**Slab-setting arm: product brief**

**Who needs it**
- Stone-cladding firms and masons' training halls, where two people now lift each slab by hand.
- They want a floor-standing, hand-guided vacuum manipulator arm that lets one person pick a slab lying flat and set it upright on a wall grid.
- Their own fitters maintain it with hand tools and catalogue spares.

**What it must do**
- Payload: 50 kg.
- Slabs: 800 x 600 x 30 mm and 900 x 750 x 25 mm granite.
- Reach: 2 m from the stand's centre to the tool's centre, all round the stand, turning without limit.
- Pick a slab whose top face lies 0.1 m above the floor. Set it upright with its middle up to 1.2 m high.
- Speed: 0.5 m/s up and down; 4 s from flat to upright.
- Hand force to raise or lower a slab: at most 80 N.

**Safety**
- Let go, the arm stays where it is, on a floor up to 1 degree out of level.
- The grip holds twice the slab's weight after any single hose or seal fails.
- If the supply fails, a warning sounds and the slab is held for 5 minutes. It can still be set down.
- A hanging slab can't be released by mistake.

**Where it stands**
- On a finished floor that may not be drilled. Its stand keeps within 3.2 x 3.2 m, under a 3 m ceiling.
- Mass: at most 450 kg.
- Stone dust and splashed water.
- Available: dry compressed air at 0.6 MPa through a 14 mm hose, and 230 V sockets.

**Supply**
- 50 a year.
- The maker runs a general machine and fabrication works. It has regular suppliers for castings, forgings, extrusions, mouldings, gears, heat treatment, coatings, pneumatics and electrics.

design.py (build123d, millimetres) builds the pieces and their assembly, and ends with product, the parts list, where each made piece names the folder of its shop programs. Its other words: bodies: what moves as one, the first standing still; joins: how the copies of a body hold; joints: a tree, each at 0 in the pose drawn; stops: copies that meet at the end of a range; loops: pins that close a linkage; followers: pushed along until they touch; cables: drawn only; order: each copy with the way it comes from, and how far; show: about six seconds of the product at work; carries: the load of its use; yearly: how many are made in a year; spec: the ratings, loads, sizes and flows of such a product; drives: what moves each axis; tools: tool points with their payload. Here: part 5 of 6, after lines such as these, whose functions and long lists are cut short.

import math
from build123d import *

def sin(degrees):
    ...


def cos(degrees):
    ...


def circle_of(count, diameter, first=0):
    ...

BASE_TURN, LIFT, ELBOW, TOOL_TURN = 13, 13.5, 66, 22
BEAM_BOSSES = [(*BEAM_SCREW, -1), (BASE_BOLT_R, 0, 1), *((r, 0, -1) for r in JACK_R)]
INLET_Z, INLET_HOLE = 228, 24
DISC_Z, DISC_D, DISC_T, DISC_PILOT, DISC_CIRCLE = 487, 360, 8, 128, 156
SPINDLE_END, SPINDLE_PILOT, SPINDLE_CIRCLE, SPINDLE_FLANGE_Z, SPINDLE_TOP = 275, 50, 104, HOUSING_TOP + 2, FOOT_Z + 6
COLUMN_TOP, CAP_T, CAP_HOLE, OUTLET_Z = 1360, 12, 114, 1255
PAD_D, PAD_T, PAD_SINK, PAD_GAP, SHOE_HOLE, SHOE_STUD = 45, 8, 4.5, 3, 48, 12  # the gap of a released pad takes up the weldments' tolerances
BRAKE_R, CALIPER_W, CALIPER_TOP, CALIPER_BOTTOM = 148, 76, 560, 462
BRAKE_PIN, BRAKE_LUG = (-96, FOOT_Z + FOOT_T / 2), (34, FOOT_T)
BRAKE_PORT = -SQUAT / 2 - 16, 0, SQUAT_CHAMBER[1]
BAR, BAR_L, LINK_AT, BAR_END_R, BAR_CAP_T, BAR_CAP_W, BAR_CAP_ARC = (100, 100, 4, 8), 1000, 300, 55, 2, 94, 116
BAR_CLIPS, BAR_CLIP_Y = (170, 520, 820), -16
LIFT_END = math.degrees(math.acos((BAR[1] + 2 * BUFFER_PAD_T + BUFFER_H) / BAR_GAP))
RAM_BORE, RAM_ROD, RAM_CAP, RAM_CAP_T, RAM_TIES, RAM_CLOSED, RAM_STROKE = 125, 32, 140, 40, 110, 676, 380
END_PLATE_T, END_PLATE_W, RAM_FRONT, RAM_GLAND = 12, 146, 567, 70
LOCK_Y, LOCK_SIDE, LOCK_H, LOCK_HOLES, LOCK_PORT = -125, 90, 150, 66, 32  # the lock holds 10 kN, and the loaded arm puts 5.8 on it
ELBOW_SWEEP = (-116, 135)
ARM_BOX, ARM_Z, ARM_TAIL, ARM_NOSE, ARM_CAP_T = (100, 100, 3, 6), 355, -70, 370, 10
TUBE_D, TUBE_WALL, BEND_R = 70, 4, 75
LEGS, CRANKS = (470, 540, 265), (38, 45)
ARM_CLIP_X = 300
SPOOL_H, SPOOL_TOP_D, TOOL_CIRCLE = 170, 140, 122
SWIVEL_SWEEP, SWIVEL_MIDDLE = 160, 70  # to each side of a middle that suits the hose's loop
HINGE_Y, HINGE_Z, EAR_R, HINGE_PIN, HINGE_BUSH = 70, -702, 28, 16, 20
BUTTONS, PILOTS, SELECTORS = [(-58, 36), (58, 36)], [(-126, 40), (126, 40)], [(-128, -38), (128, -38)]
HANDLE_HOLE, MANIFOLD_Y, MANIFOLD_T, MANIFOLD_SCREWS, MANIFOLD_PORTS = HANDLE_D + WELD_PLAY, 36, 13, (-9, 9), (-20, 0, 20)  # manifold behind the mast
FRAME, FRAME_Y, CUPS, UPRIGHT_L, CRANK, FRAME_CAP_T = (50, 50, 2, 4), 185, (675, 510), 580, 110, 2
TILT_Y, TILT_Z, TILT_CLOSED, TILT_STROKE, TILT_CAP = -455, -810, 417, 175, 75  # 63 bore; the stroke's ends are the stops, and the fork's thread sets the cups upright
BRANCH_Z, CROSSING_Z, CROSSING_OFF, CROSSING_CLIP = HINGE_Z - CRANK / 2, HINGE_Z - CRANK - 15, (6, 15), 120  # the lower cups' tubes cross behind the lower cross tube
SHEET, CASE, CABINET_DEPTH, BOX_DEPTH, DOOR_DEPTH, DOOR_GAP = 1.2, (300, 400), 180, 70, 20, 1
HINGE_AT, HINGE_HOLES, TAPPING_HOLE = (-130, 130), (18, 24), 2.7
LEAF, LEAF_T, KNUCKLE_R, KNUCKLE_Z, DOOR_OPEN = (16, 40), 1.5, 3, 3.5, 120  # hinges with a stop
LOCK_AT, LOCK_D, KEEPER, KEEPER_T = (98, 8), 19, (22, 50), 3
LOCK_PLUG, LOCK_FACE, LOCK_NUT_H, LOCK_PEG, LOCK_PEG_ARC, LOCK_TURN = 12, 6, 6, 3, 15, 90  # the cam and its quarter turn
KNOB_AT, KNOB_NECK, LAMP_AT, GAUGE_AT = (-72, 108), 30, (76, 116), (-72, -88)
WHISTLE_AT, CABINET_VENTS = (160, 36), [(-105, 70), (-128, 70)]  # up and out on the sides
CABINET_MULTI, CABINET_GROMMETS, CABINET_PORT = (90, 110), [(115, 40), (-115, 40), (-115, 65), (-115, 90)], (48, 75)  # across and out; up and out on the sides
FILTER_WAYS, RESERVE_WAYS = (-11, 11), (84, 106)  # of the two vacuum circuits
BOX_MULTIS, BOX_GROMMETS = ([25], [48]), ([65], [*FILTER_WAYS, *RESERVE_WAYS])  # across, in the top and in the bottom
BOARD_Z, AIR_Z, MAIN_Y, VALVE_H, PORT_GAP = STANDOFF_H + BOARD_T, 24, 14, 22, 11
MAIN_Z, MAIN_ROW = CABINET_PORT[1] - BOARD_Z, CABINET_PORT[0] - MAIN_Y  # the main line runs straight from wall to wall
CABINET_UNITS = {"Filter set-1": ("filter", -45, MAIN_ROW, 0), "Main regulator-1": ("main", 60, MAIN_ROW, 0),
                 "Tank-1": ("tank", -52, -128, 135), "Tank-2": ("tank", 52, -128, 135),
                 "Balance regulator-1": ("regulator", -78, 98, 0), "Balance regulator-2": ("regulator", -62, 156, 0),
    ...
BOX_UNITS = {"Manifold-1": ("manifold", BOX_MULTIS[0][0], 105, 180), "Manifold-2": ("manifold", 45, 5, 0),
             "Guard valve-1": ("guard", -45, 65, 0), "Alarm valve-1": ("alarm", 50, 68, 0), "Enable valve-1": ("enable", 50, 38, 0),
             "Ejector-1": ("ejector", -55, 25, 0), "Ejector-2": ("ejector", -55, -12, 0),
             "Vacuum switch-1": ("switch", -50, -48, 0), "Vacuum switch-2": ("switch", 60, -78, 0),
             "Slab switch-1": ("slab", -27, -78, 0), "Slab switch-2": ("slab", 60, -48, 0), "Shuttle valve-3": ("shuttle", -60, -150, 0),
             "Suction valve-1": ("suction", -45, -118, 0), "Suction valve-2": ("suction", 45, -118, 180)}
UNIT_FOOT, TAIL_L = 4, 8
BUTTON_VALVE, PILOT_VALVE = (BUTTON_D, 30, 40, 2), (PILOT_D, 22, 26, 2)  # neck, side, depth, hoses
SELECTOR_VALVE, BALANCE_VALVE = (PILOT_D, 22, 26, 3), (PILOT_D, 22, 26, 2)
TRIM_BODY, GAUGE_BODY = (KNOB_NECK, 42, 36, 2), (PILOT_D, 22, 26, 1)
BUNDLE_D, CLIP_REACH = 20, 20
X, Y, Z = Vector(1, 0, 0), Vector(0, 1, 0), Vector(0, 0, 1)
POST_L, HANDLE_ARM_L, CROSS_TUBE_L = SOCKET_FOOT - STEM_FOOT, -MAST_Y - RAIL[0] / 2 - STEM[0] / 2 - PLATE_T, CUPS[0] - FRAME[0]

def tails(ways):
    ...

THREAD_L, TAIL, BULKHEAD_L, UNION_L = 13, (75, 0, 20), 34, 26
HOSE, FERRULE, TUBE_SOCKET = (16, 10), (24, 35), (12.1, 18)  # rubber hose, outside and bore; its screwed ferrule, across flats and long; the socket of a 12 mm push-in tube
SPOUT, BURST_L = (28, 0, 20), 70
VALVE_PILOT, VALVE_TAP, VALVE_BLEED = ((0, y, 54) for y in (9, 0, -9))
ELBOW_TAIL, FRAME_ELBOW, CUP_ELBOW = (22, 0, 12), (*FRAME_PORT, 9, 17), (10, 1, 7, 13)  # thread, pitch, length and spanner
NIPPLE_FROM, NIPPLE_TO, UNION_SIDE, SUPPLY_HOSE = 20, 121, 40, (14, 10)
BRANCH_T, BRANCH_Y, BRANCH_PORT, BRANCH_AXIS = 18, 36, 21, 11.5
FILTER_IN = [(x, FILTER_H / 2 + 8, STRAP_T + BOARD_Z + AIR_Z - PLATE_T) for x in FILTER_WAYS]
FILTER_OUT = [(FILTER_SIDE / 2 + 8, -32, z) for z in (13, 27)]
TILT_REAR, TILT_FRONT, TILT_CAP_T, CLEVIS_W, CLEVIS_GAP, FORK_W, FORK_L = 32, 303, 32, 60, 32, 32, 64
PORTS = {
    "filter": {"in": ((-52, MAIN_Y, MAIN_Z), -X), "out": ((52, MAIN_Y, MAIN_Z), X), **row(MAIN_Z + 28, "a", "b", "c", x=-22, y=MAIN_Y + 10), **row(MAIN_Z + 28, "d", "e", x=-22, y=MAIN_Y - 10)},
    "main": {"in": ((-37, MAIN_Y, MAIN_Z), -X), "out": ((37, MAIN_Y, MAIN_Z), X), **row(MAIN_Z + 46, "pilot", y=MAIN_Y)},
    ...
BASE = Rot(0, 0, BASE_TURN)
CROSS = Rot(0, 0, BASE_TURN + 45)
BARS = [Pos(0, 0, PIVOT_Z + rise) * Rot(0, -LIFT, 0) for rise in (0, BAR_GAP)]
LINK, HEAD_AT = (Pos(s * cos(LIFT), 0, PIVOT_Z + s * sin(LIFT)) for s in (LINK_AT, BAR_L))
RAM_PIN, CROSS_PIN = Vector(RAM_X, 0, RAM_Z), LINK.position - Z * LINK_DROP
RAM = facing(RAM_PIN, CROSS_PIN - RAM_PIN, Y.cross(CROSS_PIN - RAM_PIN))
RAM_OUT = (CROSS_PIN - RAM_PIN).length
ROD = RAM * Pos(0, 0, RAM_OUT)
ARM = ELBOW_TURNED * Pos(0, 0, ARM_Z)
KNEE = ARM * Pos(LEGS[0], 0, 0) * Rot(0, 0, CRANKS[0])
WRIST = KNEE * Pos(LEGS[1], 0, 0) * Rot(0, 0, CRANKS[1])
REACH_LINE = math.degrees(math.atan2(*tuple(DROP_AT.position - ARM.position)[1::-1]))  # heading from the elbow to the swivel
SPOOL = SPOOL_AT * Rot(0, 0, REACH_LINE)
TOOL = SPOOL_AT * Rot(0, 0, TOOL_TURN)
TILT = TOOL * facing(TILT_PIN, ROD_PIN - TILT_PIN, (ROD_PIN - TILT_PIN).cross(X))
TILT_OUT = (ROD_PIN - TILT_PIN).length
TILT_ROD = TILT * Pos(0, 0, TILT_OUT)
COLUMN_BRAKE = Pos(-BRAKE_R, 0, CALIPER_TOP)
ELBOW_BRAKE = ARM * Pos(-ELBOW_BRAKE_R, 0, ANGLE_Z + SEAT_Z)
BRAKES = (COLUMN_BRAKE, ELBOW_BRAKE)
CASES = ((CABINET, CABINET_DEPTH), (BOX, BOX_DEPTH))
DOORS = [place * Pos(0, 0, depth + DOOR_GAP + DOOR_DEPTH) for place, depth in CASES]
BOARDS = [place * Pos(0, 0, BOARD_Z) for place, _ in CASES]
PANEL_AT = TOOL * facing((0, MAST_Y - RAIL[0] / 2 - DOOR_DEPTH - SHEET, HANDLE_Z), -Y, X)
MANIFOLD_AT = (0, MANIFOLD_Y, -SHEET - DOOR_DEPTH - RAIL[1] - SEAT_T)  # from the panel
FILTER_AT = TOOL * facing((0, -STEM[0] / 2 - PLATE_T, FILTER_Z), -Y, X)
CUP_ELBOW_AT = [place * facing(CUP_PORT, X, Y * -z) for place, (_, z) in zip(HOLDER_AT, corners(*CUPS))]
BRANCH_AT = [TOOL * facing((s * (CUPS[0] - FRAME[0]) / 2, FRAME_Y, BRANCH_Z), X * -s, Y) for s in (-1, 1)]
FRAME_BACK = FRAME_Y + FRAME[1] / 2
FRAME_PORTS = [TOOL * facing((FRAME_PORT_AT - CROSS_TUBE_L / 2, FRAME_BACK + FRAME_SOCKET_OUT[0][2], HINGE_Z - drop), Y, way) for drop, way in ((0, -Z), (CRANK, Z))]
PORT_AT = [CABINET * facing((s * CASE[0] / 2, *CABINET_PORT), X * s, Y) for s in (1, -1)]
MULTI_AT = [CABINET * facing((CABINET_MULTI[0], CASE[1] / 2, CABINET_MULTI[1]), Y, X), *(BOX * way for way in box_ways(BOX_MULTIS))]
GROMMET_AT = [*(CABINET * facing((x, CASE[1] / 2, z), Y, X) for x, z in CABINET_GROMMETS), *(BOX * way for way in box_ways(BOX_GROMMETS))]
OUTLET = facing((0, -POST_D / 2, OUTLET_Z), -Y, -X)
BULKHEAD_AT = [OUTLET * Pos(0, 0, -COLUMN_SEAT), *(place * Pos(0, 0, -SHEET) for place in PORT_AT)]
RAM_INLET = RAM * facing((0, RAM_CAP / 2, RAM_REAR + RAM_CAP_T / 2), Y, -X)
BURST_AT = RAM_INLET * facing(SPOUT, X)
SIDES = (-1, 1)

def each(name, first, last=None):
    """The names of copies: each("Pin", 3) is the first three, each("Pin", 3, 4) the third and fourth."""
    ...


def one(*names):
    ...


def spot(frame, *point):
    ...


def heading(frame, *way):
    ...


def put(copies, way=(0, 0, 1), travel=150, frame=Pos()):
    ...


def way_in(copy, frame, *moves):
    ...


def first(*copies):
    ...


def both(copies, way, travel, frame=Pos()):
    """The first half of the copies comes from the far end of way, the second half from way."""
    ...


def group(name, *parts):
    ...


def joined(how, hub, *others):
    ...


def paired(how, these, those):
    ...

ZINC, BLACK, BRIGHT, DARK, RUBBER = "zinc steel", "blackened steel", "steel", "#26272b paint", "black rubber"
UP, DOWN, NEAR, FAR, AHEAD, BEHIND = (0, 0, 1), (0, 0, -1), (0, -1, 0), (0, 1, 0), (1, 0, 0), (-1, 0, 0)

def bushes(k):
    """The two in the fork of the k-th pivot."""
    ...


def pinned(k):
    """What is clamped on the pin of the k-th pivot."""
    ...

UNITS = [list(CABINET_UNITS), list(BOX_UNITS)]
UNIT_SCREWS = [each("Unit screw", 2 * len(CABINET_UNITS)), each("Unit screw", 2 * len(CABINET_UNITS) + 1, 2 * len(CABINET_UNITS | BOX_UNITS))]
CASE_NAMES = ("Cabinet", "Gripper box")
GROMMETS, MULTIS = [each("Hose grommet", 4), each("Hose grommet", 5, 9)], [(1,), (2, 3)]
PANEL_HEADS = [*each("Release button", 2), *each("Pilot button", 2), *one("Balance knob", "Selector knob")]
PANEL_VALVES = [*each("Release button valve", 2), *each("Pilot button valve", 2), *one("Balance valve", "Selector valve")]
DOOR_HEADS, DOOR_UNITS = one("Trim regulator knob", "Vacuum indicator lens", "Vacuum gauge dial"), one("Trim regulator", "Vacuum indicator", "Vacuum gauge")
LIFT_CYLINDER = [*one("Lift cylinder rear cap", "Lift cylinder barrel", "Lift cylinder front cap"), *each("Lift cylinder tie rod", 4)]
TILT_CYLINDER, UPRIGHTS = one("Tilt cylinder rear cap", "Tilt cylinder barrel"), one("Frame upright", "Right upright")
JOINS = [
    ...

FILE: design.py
    *joined("glue", "Frame cross tube-2", *each("Tube clip", 2)),
    *paired("snap", each("Pin clip", 3), one("Hinge pin", "Clevis pin", "Fork pin")),
    *paired("weld", each("Lock keeper", 2), one(*CASE_NAMES)),
    *(j for k in (1, 2) for j in joined("press", f"{CASE_NAMES[k - 1]}-1", *each("Clinch nut", 4 * k - 3, 4 * k), *each("Standoff", 4 * k - 3, 4 * k))),
    *(j for case, rings in zip(one(*CASE_NAMES), GROMMETS) for j in joined("snap", case, *rings)),
]


def hinge(name, on, moves, at, axis, **more):
    return {"name": name, "type": "hinge", "on": on, "moves": moves, "at": list(at), "axis": list(axis), **more}


def slide(name, on, moves, frame, way, **more):
    return {"name": name, "type": "slide", "on": on, "moves": moves, "at": spot(frame), "axis": heading(frame, *way), **more}


def door_joints(k, name, body):
    (frame, depth), cam = CASES[k - 1], f"Lock cam-{k}"
    return [hinge(f"{name} door", body, f"{name} door", spot(frame, -CASE[0] / 2 - KNUCKLE_Z, HINGE_AT[0], depth + DOOR_GAP / 2), heading(frame, *NEAR),
                  range=[0, DOOR_OPEN], after={f"{name} lock": LOCK_TURN}, holds_by=[cam, f"Lock keeper-{k}"]),
            hinge(f"{name} lock", f"{name} door", f"{name} cam", spot(DOORS[k - 1], *LOCK_AT), heading(frame, *UP), range=[0, LOCK_TURN], holds_by=[cam, f"Lock barrel-{k}"])]


TILT_AXIS = heading(TOOL, *BEHIND)
LIFT_RANGE = [round(s * LIFT_END - LIFT, 1) for s in SIDES]
ELBOW_RANGE = [round(end - REACH_LINE, 1) for end in ELBOW_SWEEP]
SWIVEL_RANGE = [round(s * SWIVEL_SWEEP + SWIVEL_MIDDLE + REACH_LINE - TOOL_TURN - 90, 1) for s in SIDES]
CALIPER_SAG = round(math.degrees(PAD_GAP / (BRAKE_R + PAD_D / 2 + BRAKE_PIN[0])), 1)
JOINTS = [
    hinge("swing", "base", "column", (0, 0, DISC_Z), UP, holds_by="hand"),
    hinge("lift", "column", "lower bar", spot(BARS[0]), NEAR, range=LIFT_RANGE),
    hinge("upper bar pivot", "column", "upper bar", spot(BARS[1]), NEAR),
    hinge("head pivot", "lower bar", "head", spot(HEAD_AT), NEAR),
    hinge("link pivot", "lower bar", "link", spot(LINK), NEAR),
    hinge("lift cylinder pivot", "column", "lift cylinder", RAM_PIN, NEAR),
    slide("lift stroke", "lift cylinder", "lift rod", ROD, UP, range=[round(RAM_CLOSED - RAM_OUT, 1), round(RAM_CLOSED + RAM_STROKE - RAM_OUT, 1)]),
    hinge("elbow", "head", "forearm", spot(ARM), UP, range=ELBOW_RANGE, holds_by="hand"),
    hinge("swivel", "forearm", "post", spot(TOOL), UP, range=SWIVEL_RANGE, holds_by=one("Swivel thrust ring", "Swivel friction washer")),
    hinge("tilt", "post", "cup frame", spot(TOOL, 0, HINGE_Y, HINGE_Z), TILT_AXIS, range=[0, 90]),
    hinge("tilt cylinder pivot", "post", "tilt cylinder", spot(TILT), TILT_AXIS),
    slide("tilt stroke", "tilt cylinder", "tilt rod", TILT_ROD, UP, range=[round(TILT_CLOSED - TILT_OUT, 1), round(TILT_CLOSED + TILT_STROKE - TILT_OUT, 1)]),
    hinge("caliper", "column", "caliper", (BRAKE_PIN[0], 0, BRAKE_PIN[1]), NEAR, range=[0, CALIPER_SAG]),
    slide("column brake", "caliper", "column brake", COLUMN_BRAKE, DOWN, range=[-PAD_GAP, 0]),
    slide("elbow brake", "forearm", "elbow brake", ELBOW_BRAKE, DOWN, range=[-PAD_GAP, 0]),
    *door_joints(1, "cabinet", "column"), *door_joints(2, "box", "post"),
]


def bar_steps(k):
    bosses = (k, k + 2, k + 4)
    rings = lambda end: [f"Pivot bearing {part} ring-{2 * j - end}" for j in bosses for part in ("inner", "outer")]
    return [group(f"bar {k} weldment", first(f"Bar-{k}"), put([f"Bar boss-{j}" for j in bosses], NEAR, 170), *both(each("Bar cap", 2 * k - 1, 2 * k), AHEAD, 60, BARS[0]),
                  *([put("Buffer pad-1", UP, 30, BARS[0])] if k == 1 else [put(each("Strike pad", 2), DOWN, 30, BARS[1])])),
            group(f"bar {k}", first(f"@bar {k} weldment"), put(rings(0), FAR, 40), put([f"Pivot spacer-{j}" for j in bosses], NEAR, 170), put(rings(1), NEAR, 40),
                  *([put(each("Buffer", 2), UP, 40, BARS[0])] if k == 1 else [put(each("Hose clip", 3), UP, 40, BARS[1]), put(each("Clip screw", 3), UP, 40, BARS[1])]))]


def pin_steps_of(*pivots):
    ends = [pinned(k)[-4:] for k in pivots]
    return [put([f"Pivot pin-{k}" for k in pivots], NEAR, 200), *(put([e[i] for e in ends], (NEAR, FAR)[i % 2], 40) for i in range(4))]


def bush_steps(*pivots):
    """Each is pressed in from inside its fork."""
    return [put([bushes(k)[side] for k in pivots], way, 20) for side, way in enumerate((FAR, NEAR))]


def brake_steps(k, shoe_name):
    return group(f"brake {k}", first(f"Brake cylinder-{k}", f"Brake piston-{k}"), put(f"Brake silencer-{k}", BEHIND, 20, BRAKES[k - 1]),
                 put(f"{shoe_name}-1", DOWN, 40), put(f"Brake pad-{k}", DOWN, 20), put(f"Pad screw-{k}", DOWN, 30))


def case_steps(k):
    name, (frame, depth), four = CASE_NAMES[k - 1], CASES[k - 1], (4 * k - 3, 4 * k)
    out = lambda copies, way=UP, travel=depth + 20: put(copies, way, travel, frame)
    whistle = [out("Whistle horn-1", BEHIND, 30), way_in("Whistle-1", frame, (20, 0, 0), (0, 0, depth))] if k == 2 else []
    dials = [out([*DOOR_HEADS, "Tag screw-1"], UP, 40), out([*DOOR_UNITS, "Tag nut-1"], DOWN, 40)] if k == 2 else []
    ports = [step for j, s in ((1, 1), (2, -1)) for step in (out(f"Hose elbow-{j + 1}", (s, 0, 0), 40), way_in(f"Bulkhead union-{j + 1}", frame, (-16 * s, 0, 0), (0, 0, depth)))] if k == 1 else []
    multis = [step for j, s in zip(MULTIS[k - 1], (1, -1)) for step in (out(f"Multi-tube connector-{j}", (0, s, 0), 40), way_in(f"Connector nut-{j}", frame, (0, -20 * s, 0), (0, 0, depth)))]
    grommets = [out(GROMMETS[0], FAR, 20)] if k == 1 else [out(GROMMETS[1][:1], FAR, 20), out(GROMMETS[1][1:], NEAR, 20)]
    return [group(f"{name} weldment", first(f"{name}-1"), out(f"Lock keeper-{k}")),
            group(f"{name} units", first(f"{name} plate-1"), out(UNITS[k - 1], UP, 60), out(UNIT_SCREWS[k - 1], UP, 190)),
            group(f"{name} door", first(f"{name} door-1"), out(f"Lock barrel-{k}", UP, 50), out(f"Lock barrel nut-{k}", DOWN, 50), out(f"Lock cam-{k}", DOWN, 50), *dials),
            group(name, first(f"@{name} weldment"), out(each("Clinch nut", *four)), out(each("Standoff", *four), DOWN, 30), *multis, *grommets,
                  out(f"@{name} units"), out(each("Plate screw", *four)), *ports, *whistle, way_in(f"@{name} door", frame, (-18, 0, 0), (0, 0, 80)),
                  out(each("Door hinge", 2 * k - 1, 2 * k) + each("Door hinge leaf", 2 * k - 1, 2 * k), BEHIND, 20), out(each("Hinge screw", 8 * k - 7, 8 * k), BEHIND, 30))]


def round_the_base(name, way, travel):
    return [put(f"{name}-{k + 1}", way, travel, CROSS * Rot(0, 0, 90 * k)) for k in range(4)]


ORDER = [
    *(group(f"outrigger {k}", first(f"Outrigger-{k}"), *(put(boss, (0, 0, side), 60) for boss, (_, _, side) in zip(each("Outrigger boss", 4 * k - 3, 4 * k), BEAM_BOSSES)),
            cap, put(each("Jack screw", 2 * k - 1, 2 * k), UP, 60))
      for k, cap in enumerate(round_the_base("Outrigger cap", AHEAD, 20), 1)),
    group("pedestal", first("Base plate-1"), put("Pedestal tube-1", UP, 40), put("Pedestal flange-1", UP, 40), *round_the_base("Gusset", (1, 0, 0.05), 350)),
    first("@pedestal"), *(put(f"@outrigger {k}", DOWN, 30) for k in range(1, 5)),
    put(each("Outrigger screw", 4), UP, 300), put(each("Base washer", 4), UP, 30), put(each("Base bolt", 4), UP, 70),
    put(each("Ramp", 8), UP, 40), put(each("Ramp screw", 24), UP, 40),
    group("column weldment", first("Column foot-1"), put("Column tube-1", UP, 40), put("Column cap-1", UP, 40), put(each("Cheek web", 2), UP, 40), *both(each("Cheek", 2), FAR, 40),
          put(each("Cylinder lug", 2), UP, 40), put(each("Brake lug", 2), BEHIND, 40), put(each("Cabinet bracket", 2), BEHIND, 80), put(each("Cabinet strap", 2), BEHIND, 40)),
    group("spindle", first("Column spindle-1"), put("Spindle hose union-1", UP, 30)),
    # The spindle, with the air tube in its union, is screwed under the column on the bench
    group("column", first("@column weldment"), *bush_steps(1, 2), *both(each("Caliper bush", 2), NEAR, 20), put("@spindle", DOWN, 60), put(each("Spindle screw", 8), DOWN, 260),
          put("Hose elbow-1", NEAR, 60), way_in("Bulkhead union-1", Pos(), (0, 30, 0), (0, 0, 750))),
    group("housing weldment", first("Column housing-1"), put("Housing flange-1", DOWN, 90)),
    group("column bearing", first("@housing weldment"), put(one("Upper swing bearing cone", "Upper swing bearing cup"), UP, 70), put("Swing seal-1", UP, 40),
          put("Brake disc-1", UP, 50), put(each("Disc screw", 6), UP, 50), put("@column", UP, 260),
          put(one("Lower swing bearing cone", "Lower swing bearing cup"), DOWN, 70), put("Swing tab washer-1", DOWN, 40), put("Swing lock nut-1", DOWN, 40),
          put(one("Rotary union body", "Rotary union rotor"), DOWN, 40)),
    put("@column bearing", UP, 160), *(way_in(f"Flange screw-{k + 1}", BASE, (0, 0, 60), (x, y, 0)) for k, (x, y) in enumerate(circle_of(4, DISC_D))),
    put("Inlet grommet-1", AHEAD, 80, BASE), put("Inlet nipple-1", AHEAD, 130, BASE),
    brake_steps(1, "Column brake shoe"),
    group("caliper", first("Caliper-1"), put("Brake pad-3", UP, 100), put("Pad screw-3", UP, 100), put("@brake 1", UP, 90), put(each("Brake screw", 4), UP, 90)),
    put("@caliper", BEHIND, 140), *both(each("Caliper screw", 2), FAR, 160),
    *bar_steps(1), *bar_steps(2), put("@bar 1", AHEAD, 200, BARS[0]), put("@bar 2", AHEAD, 200, BARS[1]), *pin_steps_of(1, 2),
    group("cylinder foot", first("Cylinder foot plate-1"), put("Cylinder eye-1", DOWN, 30, RAM)),
    group("lock rod eye", first("Lock rod collar-1"), put("Lock rod stem-1", DOWN, 30, RAM)),
    *(group(f"link plate {k}", first(f"Link plate-{k}"), put([f"Cross bearing inner ring-{k}", f"Cross bearing outer ring-{k}"], way, 30), put([bushes(j)[k - 1] for j in (3, 4)], back, 20))
      for k, way, back in ((1, NEAR, FAR), (2, FAR, NEAR))),
    group("lift drive", first(*LIFT_CYLINDER, "Lift piston rod-1"), put("@cylinder foot", DOWN, 50, RAM), put("Eye bush-1", FAR, 100), put(each("Tie rod nut", 4), DOWN, 130, RAM),
          put("Cylinder head plate-1", UP, 420, RAM), put(each("Tie rod nut", 5, 8), UP, 420, RAM), put("Rod lock-1", NEAR, 100), put(each("Rod lock screw", 4), UP, 420, RAM),
          put(one("Blocking valve", "Cylinder elbow"), FAR, 40), put("Hose-burst valve-1", UP, 40, BURST_AT), put("Silencer-1", DOWN, 40, RAM),
          put("Cross shaft-1", UP, 70, RAM), put("@link plate 1", NEAR, 140), put("@link plate 2", FAR, 40), put("Small end washer-11", FAR, 30), put("Pin screw-15", FAR, 40),
          put("@lock rod eye", NEAR, 130), put("Collar set screw-1", UP, 300, RAM), put("Lock rod nut-1", DOWN, 40, RAM), put("Lock rod-1", DOWN, 900, RAM),
          put("Guard-1", NEAR, 160), put(each("Guard screw", 2) + each("Guard screw", 5, 6), BEHIND, 30, RAM), put(each("Guard screw", 3, 4) + each("Guard screw", 7, 8), AHEAD, 30, RAM)),
    put("@lift drive", AHEAD, 900), put("Foot pin-1", FAR, 100), *both(each("Small end washer", 9, 10), FAR, 30), *both(each("Pin screw", 13, 14), FAR, 40), *pin_steps_of(3, 4),
    group("head weldment", first("Elbow sleeve-1"), put("Head rib-1", DOWN, 80), put("Head rib-2", UP, 30), *both(each("Head plate", 2), FAR, 40), put("Elbow disc-1", UP, 30), put("Elbow stop-2", UP, 20)),
    group("head", first("@head weldment"), *bush_steps(5, 6), put(one("Elbow bearing cone", "Elbow bearing cup"), UP, 70), put("Elbow seal-1", UP, 50), put("Elbow spindle-1", UP, 290),
          put(["Elbow bearing cone-2", "Elbow bearing cup-2"], DOWN, 170), put("Elbow tab washer-1", DOWN, 150), put("Elbow lock nut-1", DOWN, 150)),
    put("@head", AHEAD, 160), *pin_steps_of(5, 6),
    group("forearm weldment", first("Forearm box-1"), put("Forearm diaphragm-1", BEHIND, 170, ARM), put("Nose cap-1", AHEAD, 20, ARM), put("Root tube-1", AHEAD, 340, ARM),
          put("Forearm hub-1", UP, 120), put("Elbow stop-1", DOWN, 20), put("Tail cap-1", BEHIND, 20, ARM),
          put("Middle tube-1", AHEAD, 40, KNEE), put("Outer tube-1", AHEAD, 40, WRIST), put("Weld elbow-1", AHEAD, 40, WRIST), put("Drop tube-1", DOWN, 40), put("Drop flange-1", DOWN, 40)),
    put("@forearm weldment", UP, 60), put(each("Hub screw", 8), UP, 140),
    group("brake bracket", first("Brake bracket-1"), put("Shoe guide-1", DOWN, 30)), put("@brake bracket", BEHIND, 120, ARM), put(each("Bracket screw", 4), BEHIND, 120, ARM),
    brake_steps(2, "Elbow brake shoe"), put("@brake 2", UP, 110), put(each("Elbow brake screw", 4), UP, 100),
    group("swivel weldment", first("Swivel housing-1"), put("Swivel stop block-1", DOWN, 20)),
    group("swivel shaft", first("Swivel shaft-1"), put("Swivel wave spring-1", UP, 190)),
    group("swivel", first("@swivel weldment"), put(one("Swivel bearing inner ring", "Swivel bearing outer ring"), DOWN, 50), put(["Swivel bearing inner ring-2", "Swivel bearing outer ring-2"], UP, 60),
          put("@swivel shaft", DOWN, 200), put("Swivel friction washer-1", UP, 40), put("Swivel thrust ring-1", UP, 40), put("Swivel tab washer-1", UP, 40), put("Swivel lock nut-1", UP, 40)),
    put("@swivel", DOWN, 40), *(way_in(f"Tool flange bolt-{k + 1}", SPOOL, (0, 0, 40), (x, y, 0)) for k, (x, y) in enumerate(circle_of(6, 2 * TOOL_CIRCLE, 30))),
    group("post weldment", first("Tool post-1"), put("Post socket-1", UP, 30), put("Swivel stop-1", FAR, 30, TOOL), put("Post shield-1", NEAR, 30, TOOL), *both(each("Hinge ear", 2), AHEAD, 60, TOOL),
          put(each("Box strap", 2), NEAR, 30, TOOL), put("Handle arm-1", NEAR, 30, TOOL), put("Handle mast-1", NEAR, 30, TOOL), put("Handle brace-1", AHEAD, 60, TOOL),
          put("Cylinder seat-1", DOWN, 30), put("Handle bar-1", AHEAD, 320, TOOL), put("Panel pad-1", NEAR, 30, TOOL), put("Manifold pad-1", FAR, 30, TOOL)),
    group("frame weldment", first(*each("Frame cross tube", 2)), *both(UPRIGHTS, AHEAD, 40, TOOL), put(each("Cup bush", 4) + each("Frame socket", 2), FAR, 70, TOOL),
          put(each("Frame cap", 4)[::2], UP, 20), put(each("Frame cap", 4)[1::2], DOWN, 20), put([*each("Hinge lug", 2), "Rod lug-1"], NEAR, 30, TOOL)),
    *(group(f"cup {k}", first(f"Cup slide-{k}"), put(f"Cup bolt-{k}", FAR, 100, TOOL), put([f"Vacuum cup holder-{k}", f"Vacuum cup-{k}"], FAR, 30, TOOL),
            put(each("Slide screw", 4 * k - 3, 4 * k), NEAR, 80, TOOL), put(f"Cup elbow-{k}", BEHIND, 70, TOOL)) for k in range(1, 5)),
    group("cup frame", first("@frame weldment"), put("Rod lug bush-1", AHEAD, 40, TOOL), *(put(f"@cup {k}", FAR, 90, TOOL) for k in range(1, 5)),
          put(each("Cup washer", 4), NEAR, 40, TOOL), put(each("Cup nut", 4), NEAR, 40, TOOL), put(each("Frame elbow", 2) + each("Tube clip", 2), FAR, 30, TOOL),
          put(each("Vacuum branch", 2), FAR, 70, TOOL), {"put": each("Branch tie", 4), "in_place": "tied"}),
    group("panel", first("Control panel-1"), put(PANEL_HEADS, NEAR, 40, TOOL), put(PANEL_VALVES, FAR, 40, TOOL),
          *both(each("Panel end", 2), BEHIND, 20, TOOL), *both(each("Panel end screw", 4), BEHIND, 20, TOOL)),
    *case_steps(2),
    group("gripper", first("@post weldment"), *both(each("Hinge bush", 2), AHEAD, 60, TOOL), put("@cup frame", FAR, 130, TOOL), put("Hinge pin-1", AHEAD, 120, TOOL), put("Pin clip-1", NEAR, 30, TOOL),
          put("Eye bracket-1", DOWN, 80), put(each("Eye bracket screw", 4), DOWN, 80), put([*TILT_CYLINDER, "Tilt piston rod-1"], DOWN, 200),
          put(one("Clevis pin", "Fork pin"), BEHIND, 90, TOOL), put(each("Pin clip", 2, 3), BEHIND, 30, TILT),
          put("Vacuum filter-1", (0, -1, 1), 40, TOOL), put(each("Filter screw", 2), NEAR, 60, TOOL), put("@Gripper box", AHEAD, 520, TOOL), put(each("Case screw", 5, 8), FAR, 40, TOOL),
          put("Panel manifold-1", FAR, 40, TOOL), put(each("Manifold screw", 2), FAR, 40, TOOL), put("@panel", NEAR, 70, TOOL), put(each("Panel screw", 4), NEAR, 40, TOOL), *both(each("Grip", 2), AHEAD, 120, TOOL)),
    put("@gripper", DOWN, 120), put(each("Socket screw", 2), BEHIND, 80, TOOL),
    *case_steps(1), put("@Cabinet", BEHIND, 100), put(each("Case screw", 4), AHEAD, 30),
    put("Hose clip-4", UP, 30), put("Clip screw-4", UP, 30), {"put": each("Hose tie", 3), "in_place": "tied"},
    *(group(f"cover {k}", first(f"Cover face-{k}"), put(each("Cover post", 4 * k - 3, 4 * k), way, 20), put(f"Cover rim-{k}", way, 80)) for k, way in ((1, FAR), (2, NEAR))),
    put("@cover 1", NEAR, 80), put("@cover 2", FAR, 80), put(each("Cover screw", 4), FAR, 24), put(each("Cover screw", 5, 8), NEAR, 24),
]


# ---- Hoses
def on(body, frame, *points):
    return [(body, (frame * Pos(*point)).position) for point in points]


def hose(d, finish, *runs):
    """A hose through corners, each of which is rounded as widely as its neighbours allow."""
    bodies, points = zip(*(corner for run in runs for corner in run))
    legs = [b - a for a, b in zip(points, points[1:])]
    room = [leg.length * (1 if k in (0, len(legs) - 1) else 0.5) for k, leg in enumerate(legs)]
    ways = [leg.normalized() for leg in legs]
    through = [(bodies[0], points[0], ways[0])]
    for k in range(1, len(legs)):
        t = min(room[k - 1:k + 1])
        through += [(bodies[k], points[k] - ways[k - 1] * t, ways[k - 1]), (bodies[k], points[k] + ways[k] * t, ways[k])]
    through.append((bodies[-1], points[-1], ways[-1]))
    through = [p for p, before in zip(through, [None, *through]) if before is None or (p[1] - before[1]).length > 0.5]
    return {"d": d, "finish": finish, "through": [[body, list(point), list(way)] for body, point, way in through]}


def port(unit, name):
    """The mouth of a unit's port, on its mounting plate, and the way that it looks."""
    kind, x, y, turn = (CABINET_UNITS | BOX_UNITS)[unit]
    mouth, way = PORTS[kind][name]
    return Vector(x, y) + Vector(mouth).rotate(Axis.Z, turn), way.rotate(Axis.Z, turn)


def tail(at, body, k, face=-SHEET):
    """The same for the k-th fitting behind a panel or a door."""
    *_, depth, ways = body
    x, y = tails(ways)[k]
    return Vector(at[0] + x, at[1] + y, face - depth - TAIL_L), -Z


def manifold(k):
    return Vector(MANIFOLD_PORTS[k], MANIFOLD_Y, MANIFOLD_AT[2] - MANIFOLD_T - TAIL_L), -Z


def cores(names, centre, way, circle=22):
    """The ends of a bundle's tubes: the first in the middle, the others round it."""
    return {name: (Vector(centre) + Vector(x, 0, z), way) for name, (x, z) in zip(names, [(0, 0), *circle_of(len(names) - 1, circle, 90)])}


def lead(end, length):
    """A tube leaves its fitting straight."""
    mouth, way = end
    return [mouth, mouth + way * length]


def route(start, out, end, back, *between):
    return [*lead(start, out), *between, *lead(end, back)[::-1]]


def in_cabinet(d, *way):
    return hose(d, BLUE_TUBE, on("column", BOARDS[0], *route(*way)))


def in_box(d, *way):
    return hose(d, BLUE_TUBE, on("post", BOARDS[1], *route(*way)))


def behind_panel(d, *way):
    """These tubes stay out of the swing of the box door."""
    return hose(d, BLUE_TUBE, on("post", PANEL_AT, *route(*way)))


def to_door(held, *way):
    """A tube crosses to the door along its hinge, where it moves least, in a loop that is not clipped; so many of its corners go with the door."""
    points = route(*way)
    return on("post", BOARDS[1], *points[:-held]) + on("box door", BOARDS[1], *points[-held:])


def out_of_cabinet(*way):
    """From a unit out through a grommet."""
    *inside, (x, y, z) = route(*way)
    return on("column", BOARDS[0], *inside, (x, y + 40, z))


RED_TUBE, BLUE_TUBE = "#d8281e plastic", "#3a78c8 plastic"
WORLD, MULTI_TAIL, MULTI_NECK = Pos(), 26, 14
TIED = TUBE_D / 2 + BUNDLE_D / 2 + 1
CLIPPED = (BAR_CLIP_Y - CLIP_REACH, BAR[1] / 2 + BUNDLE_D / 2 + 2)
DOOR_Z = BOX_DEPTH + DOOR_GAP + DOOR_DEPTH - SHEET - BOARD_Z
PANEL_FAN = (38, -24, -118)
BUNDLE_WAYS = ("supply", "reserve", "no slab", "release", "trim", "move", "lower", "elbow brake", "loaded", "alarm")
SLEEVE_WAYS = ("run", "no slab", "move", "vacuum", "loaded", "lower", "grip", "enable")
CORE_Y = CASE[1] / 2 - MULTI_NECK
CABINET_CORE = cores(BUNDLE_WAYS, (CABINET_MULTI[0], CORE_Y, CABINET_MULTI[1] - BOARD_Z), -Y)
TOP_CORE, BOTTOM_CORE = cores(BUNDLE_WAYS, (*BOX_MULTIS[0], CORE_Y, AIR_Z), -Y), cores(SLEEVE_WAYS, (*BOX_MULTIS[1], -CORE_Y, AIR_Z), Y)
PANEL_CORE = cores(SLEEVE_WAYS, PANEL_FAN, Y, 12)
WALL_IN, WALL_OUT = (Vector(s * (CASE[0] / 2 - SHEET - BULKHEAD_L), CABINET_PORT[0], MAIN_Z) for s in SIDES)
COLUMN_BRAKE_WAY, LOCK_WAY, PILOT_WAY, TAP_WAY, BLEED_WAY = (
    (Vector(CABINET_GROMMETS[k][0] + x, CASE[1] / 2, CABINET_GROMMETS[k][1] - BOARD_Z), -Y) for k, x in ((0, 0), (1, 0), (2, 2.2), (2, -2.2), (3, 0)))
TRIM_WAY = Vector(*BOX_GROMMETS[0], CASE[1] / 2, AIR_Z), -Y
CUP_WAY, RESERVE_WAY = ([(Vector(x, -CASE[1] / 2, AIR_Z), Y) for x in ways] for ways in (FILTER_WAYS, RESERVE_WAYS))
WHISTLE_IN = Vector(SHEET + GAUGE_BODY[2] + TAIL_L - CASE[0] / 2, WHISTLE_AT[0], WHISTLE_AT[1] - BOARD_Z), X
TRIM_IN, TRIM_OUT = (tail(KNOB_AT, TRIM_BODY, k, DOOR_Z) for k in (1, 0))
GAUGE_IN, LAMP_IN = (tail(at, GAUGE_BODY, 0, DOOR_Z) for at in (GAUGE_AT, LAMP_AT))
# Each button's and selector's first fitting is its inlet. "Move" and the red buttons are normally closed, "grip" is normally open
MOVE, GRIP = ([tail(at, PILOT_VALVE, k) for k in range(2)] for at in PILOTS)
LEFT_RED, RIGHT_RED = ([tail(at, BUTTON_VALVE, k) for k in range(2)] for at in BUTTONS)

LOADED, TILTING = ([tail(at, body, k) for k in range(body[-1])] for at, body in zip(SELECTORS, (BALANCE_VALVE, SELECTOR_VALVE)))
LIFT_HOSE = [(-195, -170, 1230), (-140, -140, 1335), (-110, -20, 1345), (-75, 130, 1335), (-55, 235, 1170), (-25, 240, 960), (15, 200, 830)]


def along_lift_hose(corner, aside):
    """A thin tube from the cabinet's top down beside the lift hose."""
    return on("column", WORLD, corner, *(Vector(point) + Vector(aside) for point in LIFT_HOSE[4:]))


def to_blocking_valve(mouth):
    return on("lift cylinder", RAM_INLET, (mouth[0] + 70, mouth[1], 85), (*mouth[:2], 85), mouth)


def from_elbow(place, length):
    return on("cup frame", place, ELBOW_TAIL, (ELBOW_TAIL[0] + length, *ELBOW_TAIL[1:]))


def to_branch(side, way, length):
    """Into a branch from above (1) or from below (-1)."""
    return on("cup frame", TOOL, *((side * (CROSS_TUBE_L / 2 - BRANCH_AXIS), FRAME_Y + BRANCH_Y, BRANCH_Z + way * (BRANCH_PORT + rise)) for rise in (length, 0)))


def crossing(layer, *stations):
    return on("cup frame", TOOL, *((x, FRAME_BACK + CROSSING_OFF[layer], CROSSING_Z) for x in stations))


def to_filter(k, *way):
    """From a suction valve out through its grommet."""
    return hose(8, RED_TUBE, on("post", BOARDS[1], *route(*way)[:-1]), on("post", FILTER_AT, FILTER_IN[k]))


def to_reserve(k, *way):
    """From an ejector out through its grommet, over the tilt hinge close to its axis, and between the cross tubes."""
    x, gap = 80 + 14 * k, BRANCH_Z + 10 - 20 * k
    return hose(6, RED_TUBE, on("post", BOARDS[1], *route(*way)[:-1], (RESERVE_WAYS[k], -CASE[1] / 2 - 60, AIR_Z)), on("post", TOOL, (x, -20, HINGE_Z + 45)),
                on("cup frame", TOOL, (x, FRAME_Y - 35, gap)), from_elbow(FRAME_PORTS[k], 23)[::-1])


SUPPLY = [
    hose(SUPPLY_HOSE[0], RED_TUBE, on("base", BASE, (NIPPLE_TO, 0, INLET_Z), (250, 0, INLET_Z + 12), (410, -30, 200), (545, -60, 115), (680, -90, 7), (950, -150, 7))),  # it leaves between two legs, clear of their ramps
    hose(12, RUBBER, on("column", WORLD, (0, 0, SPINDLE_TOP + UNION_L), (0, 0, 800), (0, 25, 1000), (0, 25, OUTLET_Z)), on("column", BULKHEAD_AT[0], (0, 0, -BULKHEAD_L))),
    hose(HOSE[0], RUBBER, on("column", OUTLET, TAIL), on("column", WORLD, (-150, -85, OUTLET_Z), (-260, -50, 1305), (-325, 20, 1410), (-260, 120, 1450), (-195, 170, 1340)), on("column", PORT_AT[1], TAIL)),
    hose(12, BLUE_TUBE, on("column", BOARDS[0], WALL_IN, port("Filter set-1", "in")[0])),
    hose(12, BLUE_TUBE, on("column", BOARDS[0], port("Filter set-1", "out")[0], port("Main regulator-1", "in")[0])),
    in_cabinet(8, port("Filter set-1", "c"), 26, CABINET_CORE["supply"], 13, (25, 113, 116)),
    in_cabinet(6, port("Filter set-1", "a"), 25, port("Supply valve-1", "1"), 72),
    hose(BUNDLE_D, RUBBER, on("column", MULTI_AT[0], (0, 0, MULTI_TAIL), (0, 0, 60)), on("column", WORLD, (-275, -82, 1385), (-255, -65, 1520), (-200, -40, 1690), (-80, CLIPPED[0], 1895)),
         on("upper bar", BARS[1], (90, *CLIPPED), (BAR_CLIPS[1], *CLIPPED), (BAR_CLIPS[2] + 95, *CLIPPED)),
         on("head", HEAD_AT, (-85, 105, 250), (-20, 190, 110), (50, 350, 100), (70, 340, 290)),  # this loop lets it wrap round the forearm's tail at the right elbow stop
         on("forearm", ARM, (30, 125, 80), (105, -40, 86), (ARM_CLIP_X - 40, *CLIPPED), (ARM_NOSE, *CLIPPED)),
         on("forearm", KNEE, (60, TIED * sin(25), TIED * cos(25) + 4), (220, TIED * sin(25), TIED * cos(25)), (LEGS[1] - 20, TIED * sin(25), TIED * cos(25) + 1)),
         on("forearm", WRIST, (60, 0, TIED), (LEGS[2] - 25, 0, TIED), (LEGS[2] + TIED, 0, -25), (LEGS[2] + TIED, 0, -270)),
         on("post", TOOL, (-40, 145, 195), (-5, 215, 70), (65, 150, -20), (75, 15, -10)), on("post", MULTI_AT[1], (0, 0, 92), (0, 0, MULTI_TAIL))),
    hose(8, BLUE_TUBE, on("post", BOARDS[1], TOP_CORE["supply"][0], port("Manifold-1", "in")[0])),
    hose(16, RUBBER, on("post", MULTI_AT[2], (0, 0, MULTI_TAIL), (0, 0, 115)), on("post", TOOL, (30, -200, -650), (36, -335, -610)), on("post", PANEL_AT, (PANEL_FAN[0], -80, PANEL_FAN[2]), PANEL_FAN)),
    # The reserve, for setting down
    in_cabinet(6, port("Filter set-1", "d"), 13, port("Tank-1", "in"), 7),
    in_cabinet(4, port("Tank-1", "out"), 5, CABINET_CORE["reserve"], 100),
    in_box(4, TOP_CORE["reserve"], 5, port("Enable valve-1", "1"), 12, (27, 131, 43)),
    in_box(4, port("Enable valve-1", "1b"), 24, port("Slab switch-1", "1"), 37, (-4, -118, 7)),
]
BALANCE = [
    in_cabinet(6, port("Filter set-1", "b"), 18, port("Balance regulator-1", "in"), 67),
    in_cabinet(4, port("Balance regulator-1", "out"), 8, port("Select valve-1", "3"), 68, (-35, 95, 91)),
    hose(4, BLUE_TUBE, to_door(3, port("Manifold-1", "e"), 14, TRIM_IN, 17, (-118, 30, 36), (-118, 81, 32))),
    hose(6, RUBBER, on("post", MULTI_AT[1], (10, 0, MULTI_TAIL), (22, 0, 46), (100, 0, 92), (135, 0, 56), (95, 0, 30)), on("post", GROMMET_AT[4], (0, 0, 27)),
         to_door(3, TRIM_WAY, 27, TRIM_OUT, 27, (25, 184, 45), (-118, 176, 34), (-118, 134, 25))[1:]),
    in_cabinet(4, CABINET_CORE["trim"], 33, port("Balance regulator-2", "in"), 23),
    in_cabinet(4, port("Balance regulator-2", "out"), 19, port("Select valve-1", "1"), 8),
    # The chosen pressure, past both balance switches to the main regulator
    in_cabinet(4, port("Select valve-1", "2"), 12, port("Balance switch-1", "low"), 12),
    in_cabinet(4, port("Balance switch-1", "low b"), 22, port("Balance switch-2", "high"), 11),
    in_cabinet(4, port("Balance switch-2", "high b"), 46, port("Main regulator-1", "pilot"), 30),
    hose(12, BLUE_TUBE, on("column", BOARDS[0], port("Main regulator-1", "out")[0], WALL_OUT)),
    hose(HOSE[0], RUBBER, on("column", PORT_AT[0], TAIL), on("column", WORLD, *LIFT_HOSE), on("lift cylinder", BURST_AT, (0, 0, BURST_L + 60), (0, 0, BURST_L))),
    # The cylinder's own pressure, past both balance switches to the set-down valve
    hose(4, RUBBER, out_of_cabinet(port("Balance switch-1", "high"), 82, TAP_WAY, 61), along_lift_hose((-135, 172, 1290), (-21, 7, 0)), to_blocking_valve(VALVE_TAP)),
    in_cabinet(4, port("Balance switch-1", "high b"), 12, port("Balance switch-2", "low"), 12),
    in_cabinet(4, port("Balance switch-2", "low b"), 14, port("Set-down valve-1", "sense"), 32, (113, 56, 31)),
    # Loaded
    in_box(4, port("Vacuum switch-1", "2b"), 15, BOTTOM_CORE["vacuum"], 5, (7, -143, 25)),
    behind_panel(4, PANEL_CORE["vacuum"], 14, LOADED[0], 8),
    behind_panel(4, LOADED[1], 19, PANEL_CORE["loaded"], 20),
    in_box(4, BOTTOM_CORE["loaded"], 5, TOP_CORE["loaded"], 5, (106, -82, 30), (73, 95, 7)),
    in_cabinet(4, CABINET_CORE["loaded"], 10, port("Select valve-1", "12"), 7),
    # Empty
    in_box(4, port("Slab switch-1", "2"), 16, port("Slab switch-2", "1"), 17, (25, -45, 34)),
    in_box(4, port("Slab switch-2", "2"), 23, port("Manifold-2", "in"), 7),
    in_box(4, port("Manifold-2", "b"), 21, TOP_CORE["no slab"], 6, (-29, 138, 20)),
    in_cabinet(4, CABINET_CORE["no slab"], 7, port("Select valve-1", "10"), 7),
]
GUARD_LINES = [
    in_box(4, port("Manifold-1", "c"), 15, port("Vacuum switch-1", "1"), 14, (8, 4, 35)),
    in_box(4, port("Vacuum switch-1", "2"), 12, port("Vacuum switch-2", "1"), 11, (19, -77, 60)),
    in_box(4, port("Manifold-2", "e"), 14, port("Vacuum switch-2", "3"), 15),
    in_box(4, port("Vacuum switch-2", "2"), 25, port("Guard valve-1", "12"), 12, (19, -2, 47)),
    in_box(6, port("Manifold-1", "d"), 26, port("Guard valve-1", "1"), 13),
    in_box(6, port("Guard valve-1", "2"), 17, BOTTOM_CORE["run"], 7, (40, -107, 63)),
    behind_panel(6, PANEL_CORE["run"], 7, manifold(1), 14),
    # The whistle and its own tank
    in_cabinet(6, port("Filter set-1", "e"), 14, port("Tank-2", "in"), 10),
    in_cabinet(4, port("Tank-2", "out"), 72, CABINET_CORE["alarm"], 24),
    in_box(4, TOP_CORE["alarm"], 5, port("Alarm valve-1", "1"), 11, (35, 129, 47)),
    in_box(4, port("Enable valve-1", "2b"), 12, port("Alarm valve-1", "12"), 12),
    in_box(4, port("Alarm valve-1", "2"), 11, port("Guard valve-1", "5"), 9, (2, 62, 57)),
    in_box(4, port("Guard valve-1", "4"), 16, WHISTLE_IN, 58),
]
BRAKE_LINES = [
    behind_panel(4, manifold(0), 14, MOVE[0], 7, (-38, 57, -95)),
    behind_panel(4, MOVE[1], 8, PANEL_CORE["move"], 10),
    in_box(4, BOTTOM_CORE["move"], 9, TOP_CORE["move"], 5, (8, -102, 36), (-6, 79, 23), (-11, 122, 23)),
    in_cabinet(4, CABINET_CORE["move"], 8, port("Balance switch-1", "1"), 8),
    in_cabinet(4, port("Balance switch-1", "2"), 12, port("Balance switch-2", "1"), 12),
    in_cabinet(4, port("Balance switch-2", "2"), 8, port("Brake valve-1", "12"), 40),
    in_cabinet(6, port("Supply valve-1", "2"), 28, port("Brake valve-1", "1"), 29, (-12, 2, 21), (32, 74, 24)),
    in_cabinet(4, port("Brake valve-1", "2b"), 32, CABINET_CORE["elbow brake"], 5),
    # The elbow brake's tube leaves the bundle at the last clip on the bar
    hose(6, RUBBER, on("upper bar", BARS[1], (BAR_CLIPS[2] + 10, *CLIPPED), (BAR_CLIPS[2] + 70, *CLIPPED)), on("head", HEAD_AT, (-50, -60, 285), (20, -125, 300), (140, -250, 255), (200, -310, 300), (155, -315, 365)),
         on("forearm", ELBOW_BRAKE, (BRAKE_PORT[0] - 50, *BRAKE_PORT[1:]), BRAKE_PORT)),
    hose(8, RUBBER, out_of_cabinet(port("Brake valve-1", "2"), 40, COLUMN_BRAKE_WAY, 26, (111, 171, 71)),
         on("column", WORLD, (-110, -108, 1330), (-30, -115, 1345), (-25, -112, 1230), (0, -92, 1090), (-25, -118, 950), (-95, -125, 835), (-235, -60, 690)),
         on("caliper", COLUMN_BRAKE, (BRAKE_PORT[0] - 45, *BRAKE_PORT[1:]), BRAKE_PORT)),
    in_cabinet(6, port("Brake valve-1", "2c"), 21, port("Shuttle valve-1", "a"), 39, (148, 61, 35)),
    hose(6, RUBBER, out_of_cabinet(port("Shuttle valve-1", "2"), 83, LOCK_WAY, 47, (-11, 81, 123)), along_lift_hose((-110, 155, 1274), (-16, -14, 0)),
         on("lift cylinder", RAM, (-165, 85, 135), (-100, 30, 135), (-100, -45, 270), (-20, LOCK_Y + LOCK_PORT, 300), (0, LOCK_Y + LOCK_PORT, 360), (0, LOCK_Y + LOCK_PORT, RAM_FRONT - LOCK_H - 14))),
    # The blocking valve is open while the supply is good, except in setting down
    in_cabinet(4, port("Supply valve-1", "2b"), 40, port("Lowering valve-1", "5"), 66),
    hose(4, RUBBER, out_of_cabinet(port("Lowering valve-1", "4"), 119, PILOT_WAY, 28, (-123, 147, 90)), along_lift_hose((-130, 166, 1282), (-16, 7, 0)), to_blocking_valve(VALVE_PILOT)),
]
TILT_LINES = [
    behind_panel(6, manifold(2), 30, TILTING[0], 12),
    *(hose(6, RED_TUBE, on("post", PANEL_AT, *lead(TILTING[k], 35 + shift)), on("post", TOOL, (90, -405 + shift, -520), (25, -430 + shift, -530), (25, -430 + shift, -680)),
           on("tilt cylinder", TILT, (-70, -52, station), (-9, -52, station))) for k, shift, station in ((1, 0, TILT_REAR + TILT_CAP_T / 2), (2, 10, TILT_FRONT - TILT_CAP_T / 2))),
]
VACUUM_LINES = [
    # The first circuit: left upright and upper cross tube; the upper left and the lower right cup
    in_box(6, port("Manifold-1", "a"), 24, port("Ejector-1", "1"), 17),
    to_reserve(0, port("Ejector-1", "vacuum"), 12, RESERVE_WAY[0], 45, (-39, -35, 69), (20, -107, 47)),
    in_box(6, port("Ejector-1", "vacuum b"), 35, port("Suction valve-1", "1"), 16),
    to_filter(0, port("Suction valve-1", "2"), 18, CUP_WAY[0], 24, (-18, -155, 59)),
    hose(8, RED_TUBE, from_elbow(CUP_ELBOW_AT[1], 120), to_branch(-1, 1, 50)),
    hose(8, RED_TUBE, from_elbow(CUP_ELBOW_AT[2], 108), crossing(1, 200, -160), on("cup frame", TOOL, (-230, FRAME_BACK + 13, CROSSING_Z + 20)), to_branch(-1, -1, 29)),
    in_box(4, port("Suction valve-1", "2b"), 12, port("Slab switch-1", "sense"), 12),
    in_box(4, port("Slab switch-1", "sense b"), 12, port("Vacuum switch-1", "sense"), 12),
    hose(4, BLUE_TUBE, to_door(3, port("Vacuum switch-1", "sense b"), 14, GAUGE_IN, 14, (-118, -30, 36), (-118, -70, 35))),
    # The second: right upright and lower cross tube; the upper right and the lower left cup
    in_box(6, port("Manifold-1", "b"), 17, port("Ejector-2", "1"), 16, (-6, 84, 66)),
    to_reserve(1, port("Ejector-2", "vacuum"), 37, RESERVE_WAY[1], 71),
    in_box(6, port("Ejector-2", "vacuum b"), 23, port("Suction valve-2", "1"), 18),
    to_filter(1, port("Suction valve-2", "2"), 24, CUP_WAY[1], 20, (13, -165, 54)),
    hose(8, RED_TUBE, from_elbow(CUP_ELBOW_AT[3], 90), to_branch(1, 1, 60)),
    hose(8, RED_TUBE, from_elbow(CUP_ELBOW_AT[0], 108), crossing(0, -220, 220), to_branch(1, -1, 49)),
    in_box(4, port("Suction valve-2", "2b"), 15, port("Slab switch-2", "sense"), 17, (15, -140, 39), (3, -116, 21)),
    in_box(4, port("Slab switch-2", "sense b"), 8, port("Vacuum switch-2", "sense"), 32),
    hose(4, BLUE_TUBE, to_door(5, port("Vacuum switch-2", "sense b"), 11, LAMP_IN, 29, (-118, -5, 61), (-118, 45, 70), (30, 75, 70), (45, 85, 55))),
    # From the filter over the tilt hinge to each branch
    *(hose(8, RED_TUBE, on("post", FILTER_AT, mouth, (x - 70, *mouth[1:]), (x, *mouth[1:])),
           on("cup frame", branch, *((BRANCH_Y / 2, 0, CROSS_TUBE_L / 2 - s * x - run) for run in (0, 70)), (BRANCH_Y / 2, 0, BRANCH_T + 8)))
      for s, x, mouth, branch in zip(SIDES, (125, 140), FILTER_OUT, BRANCH_AT)),
    # "No slab" keeps the suction valves shut, until the grip button takes it off
    in_box(4, port("Manifold-2", "d"), 10, BOTTOM_CORE["no slab"], 5, (55, -73, 65)),
    behind_panel(4, PANEL_CORE["no slab"], 8, GRIP[0], 8, (58, -1, -84)),
    behind_panel(4, GRIP[1], 6, PANEL_CORE["grip"], 8),
    in_box(4, BOTTOM_CORE["grip"], 16, port("Shuttle valve-3", "a"), 15),
    in_box(4, port("Shuttle valve-3", "2"), 12, port("Suction valve-1", "10"), 12),
    in_box(4, port("Suction valve-1", "10b"), 20, port("Suction valve-2", "10"), 18),
]
RELEASE_LINES = [
    in_box(4, port("Manifold-2", "a"), 18, port("Enable valve-1", "10"), 15),
    in_box(4, port("Enable valve-1", "2"), 11, BOTTOM_CORE["enable"], 5, (87, -48, 52)),
    behind_panel(4, PANEL_CORE["enable"], 16, LEFT_RED[0], 15),
    behind_panel(4, LEFT_RED[1], 41, RIGHT_RED[0], 62),
    behind_panel(4, RIGHT_RED[1], 5, PANEL_CORE["lower"], 9),
    in_box(4, BOTTOM_CORE["lower"], 5, TOP_CORE["lower"], 5, (124, -34, 17)),
    in_cabinet(4, CABINET_CORE["lower"], 76, port("Hold valve-1", "1"), 15, (109, 24, 64)),
    # The hold valve is set only while the cylinder bears the arm, and keeps itself set
    in_cabinet(4, port("Hold valve-1", "1b"), 12, port("Set-down valve-1", "3"), 12),
    in_cabinet(4, port("Set-down valve-1", "2"), 12, port("Shuttle valve-2", "a"), 12),
    in_cabinet(4, port("Hold valve-1", "2"), 6, port("Shuttle valve-2", "b"), 5, (40, -33, 44), (63, -33, 70), (89, -27, 48)),
    in_cabinet(4, port("Shuttle valve-2", "2"), 21, port("Hold valve-1", "12"), 10),
    # The rod lock is open only while the cylinder bears the arm
    in_cabinet(4, port("Set-down valve-1", "2b"), 8, port("Shuttle valve-1", "b"), 35),
    # The hold valve bleeds the cylinder
    in_cabinet(4, port("Hold valve-1", "2c"), 10, port("Lowering valve-1", "12"), 21),
    hose(6, RUBBER, out_of_cabinet(port("Lowering valve-1", "1"), 22, BLEED_WAY, 71, (3, 115, 96)), along_lift_hose((-165, 165, 1298), (-27, 7, 0)), to_blocking_valve(VALVE_BLEED)),
    # Once the slab is borne, it vents the cups
    in_cabinet(4, port("Lowering valve-1", "12b"), 11, port("Set-down valve-1", "5"), 7, (49, -18, 45)),
    in_cabinet(4, port("Set-down valve-1", "4"), 24, CABINET_CORE["release"], 6, (112, 35, 11)),
    in_box(4, TOP_CORE["release"], 10, port("Shuttle valve-3", "b"), 22, (-58, 36, 40)),
]

# The arm is worked by air alone: no voltage, motor
# Supply, 0.6 MPa, 700 l/min at the fastest lift: red hose, rotary union, spindle bore, 12 mm tube up the column, filter set. From there the main regulator,
#   Balance regulator-1, the supply valve and, through the bundle, Manifold-1 (ejectors, trim regulator, vacuum switches, guard valve).
#   Two tanks keep air behind their check valves: Tank-1 for three set-downs, Tank-2 for half a minute of the whistle. Neither can feed "move" or the tilt.
# Lift: the select valve passes the empty pressure (Balance regulator-1, 0.32 MPa) or the loaded one (trim regulator, from 0.33 MPa to the 0.5 of Balance regulator-2)
#   to the main regulator, which feeds the rear cap through the hose-burst valve and the blocking valve on its port. 50 kg asks for 0.47 MPa, 79% of the supply.
#   The left selector sets "loaded", with air from Vacuum switch-1; only "no slab", from both slab switches, sets "empty" again, so it can't be chosen under a slab.
#   The blocking valve is open while the supply is over 0.5 MPa, so a parked arm stays balanced; under that it shuts the cylinder off. The rod side breathes through a throttle.
#   The cylinder's lean changes the balance by 63 N either way over the whole lift, and by 25 N with the bars above level.
# Guard: the guard valve gives the panel its "run" air only with the supply over 0.5 MPa, and with no slab on or both vacuum circuits beyond -45 kPa.
#   Otherwise, with a slab on, it sounds the whistle: at once when the supply fails, minutes before the vacuum does.
# Stop: the left flush button, "move", is held to run. It passes "run" through both balance switches, which are open only while the cylinder itself is within 0.04 MPa
#   of the chosen pressure, to the brake valve, which lifts both brakes and opens the rod lock. Let go, without supply, or with the cylinder bled, springs set all three.
# Tilt: the right selector is fed by "run" too, so it works with the brakes set and a hand on the grip, and is dead on low vacuum.
#   Let go, both lines vent and the cylinder's pilot check valves hold the frame at any angle.
# Vacuum, -70 kPa, in two circuits that share nothing, each with two cups on a diagonal: ejector with check valve, reserve in the frame, suction valve, filter, branch.
#   The reserves stay pumped down between picks. The right flush button opens the suction valves, and the cups are at -56 kPa in a second; release vents the cups alone.
#   With one circuit lost, the other holds an upright 50 kg slab 3.8 times over; without air, both hold it twice over for 5 minutes against a leak of 0.3 l/min each.
# Set-down and release: the red buttons lie in series, have air from Tank-1 while a slab is on, and are held to run, with or without supply. If the cylinder is over
#   0.28 MPa they open the rod lock alone and set the hold valve; the lowering valve shuts the blocking valve and bleeds the cylinder, and the slab sinks at 65 mm/s.
#   Any hanging load keeps the pressure over the 0.3 MPa that the bare arm needs at the least. Only when the slab is borne does it fall under 0.28, and the set-down valve
#   sets the lock and vents the cups, so the arm is held before they let go. A cylinder that has leaked while locked can't set the hold valve, so it neither unlocks nor releases.
#   Nor can a reserve that is too weak to open the rod lock set the hold valve, so the cylinder is never bled under a slab that hangs on the lock.
# The bundle holds the ten tubes of BUNDLE_WAYS and the panel's sleeve the eight of SLEEVE_WAYS; each is one hose here, and the thin tubes that leave it are sleeved to 6
CABLES = [*SUPPLY, *BALANCE, *GUARD_LINES, *BRAKE_LINES, *TILT_LINES, *VACUUM_LINES, *RELEASE_LINES]

AIR_PRESSURE, MOST_PRESSURE, PAYLOAD = 0.5, 0.6, 50  # MPa, and kg


def thrust(bore, pressure):
    return math.pi * bore ** 2 / 4 * pressure


def drive(joint, by, bore, lever, speed, **more):
    """lever: the cylinder's arm about the hinge, in metres."""
    return {"joint": joint, "by": by, "rated": round(thrust(bore, AIR_PRESSURE) * lever), "peak": round(thrust(bore, MOST_PRESSURE) * lever), "speed": speed, **more}
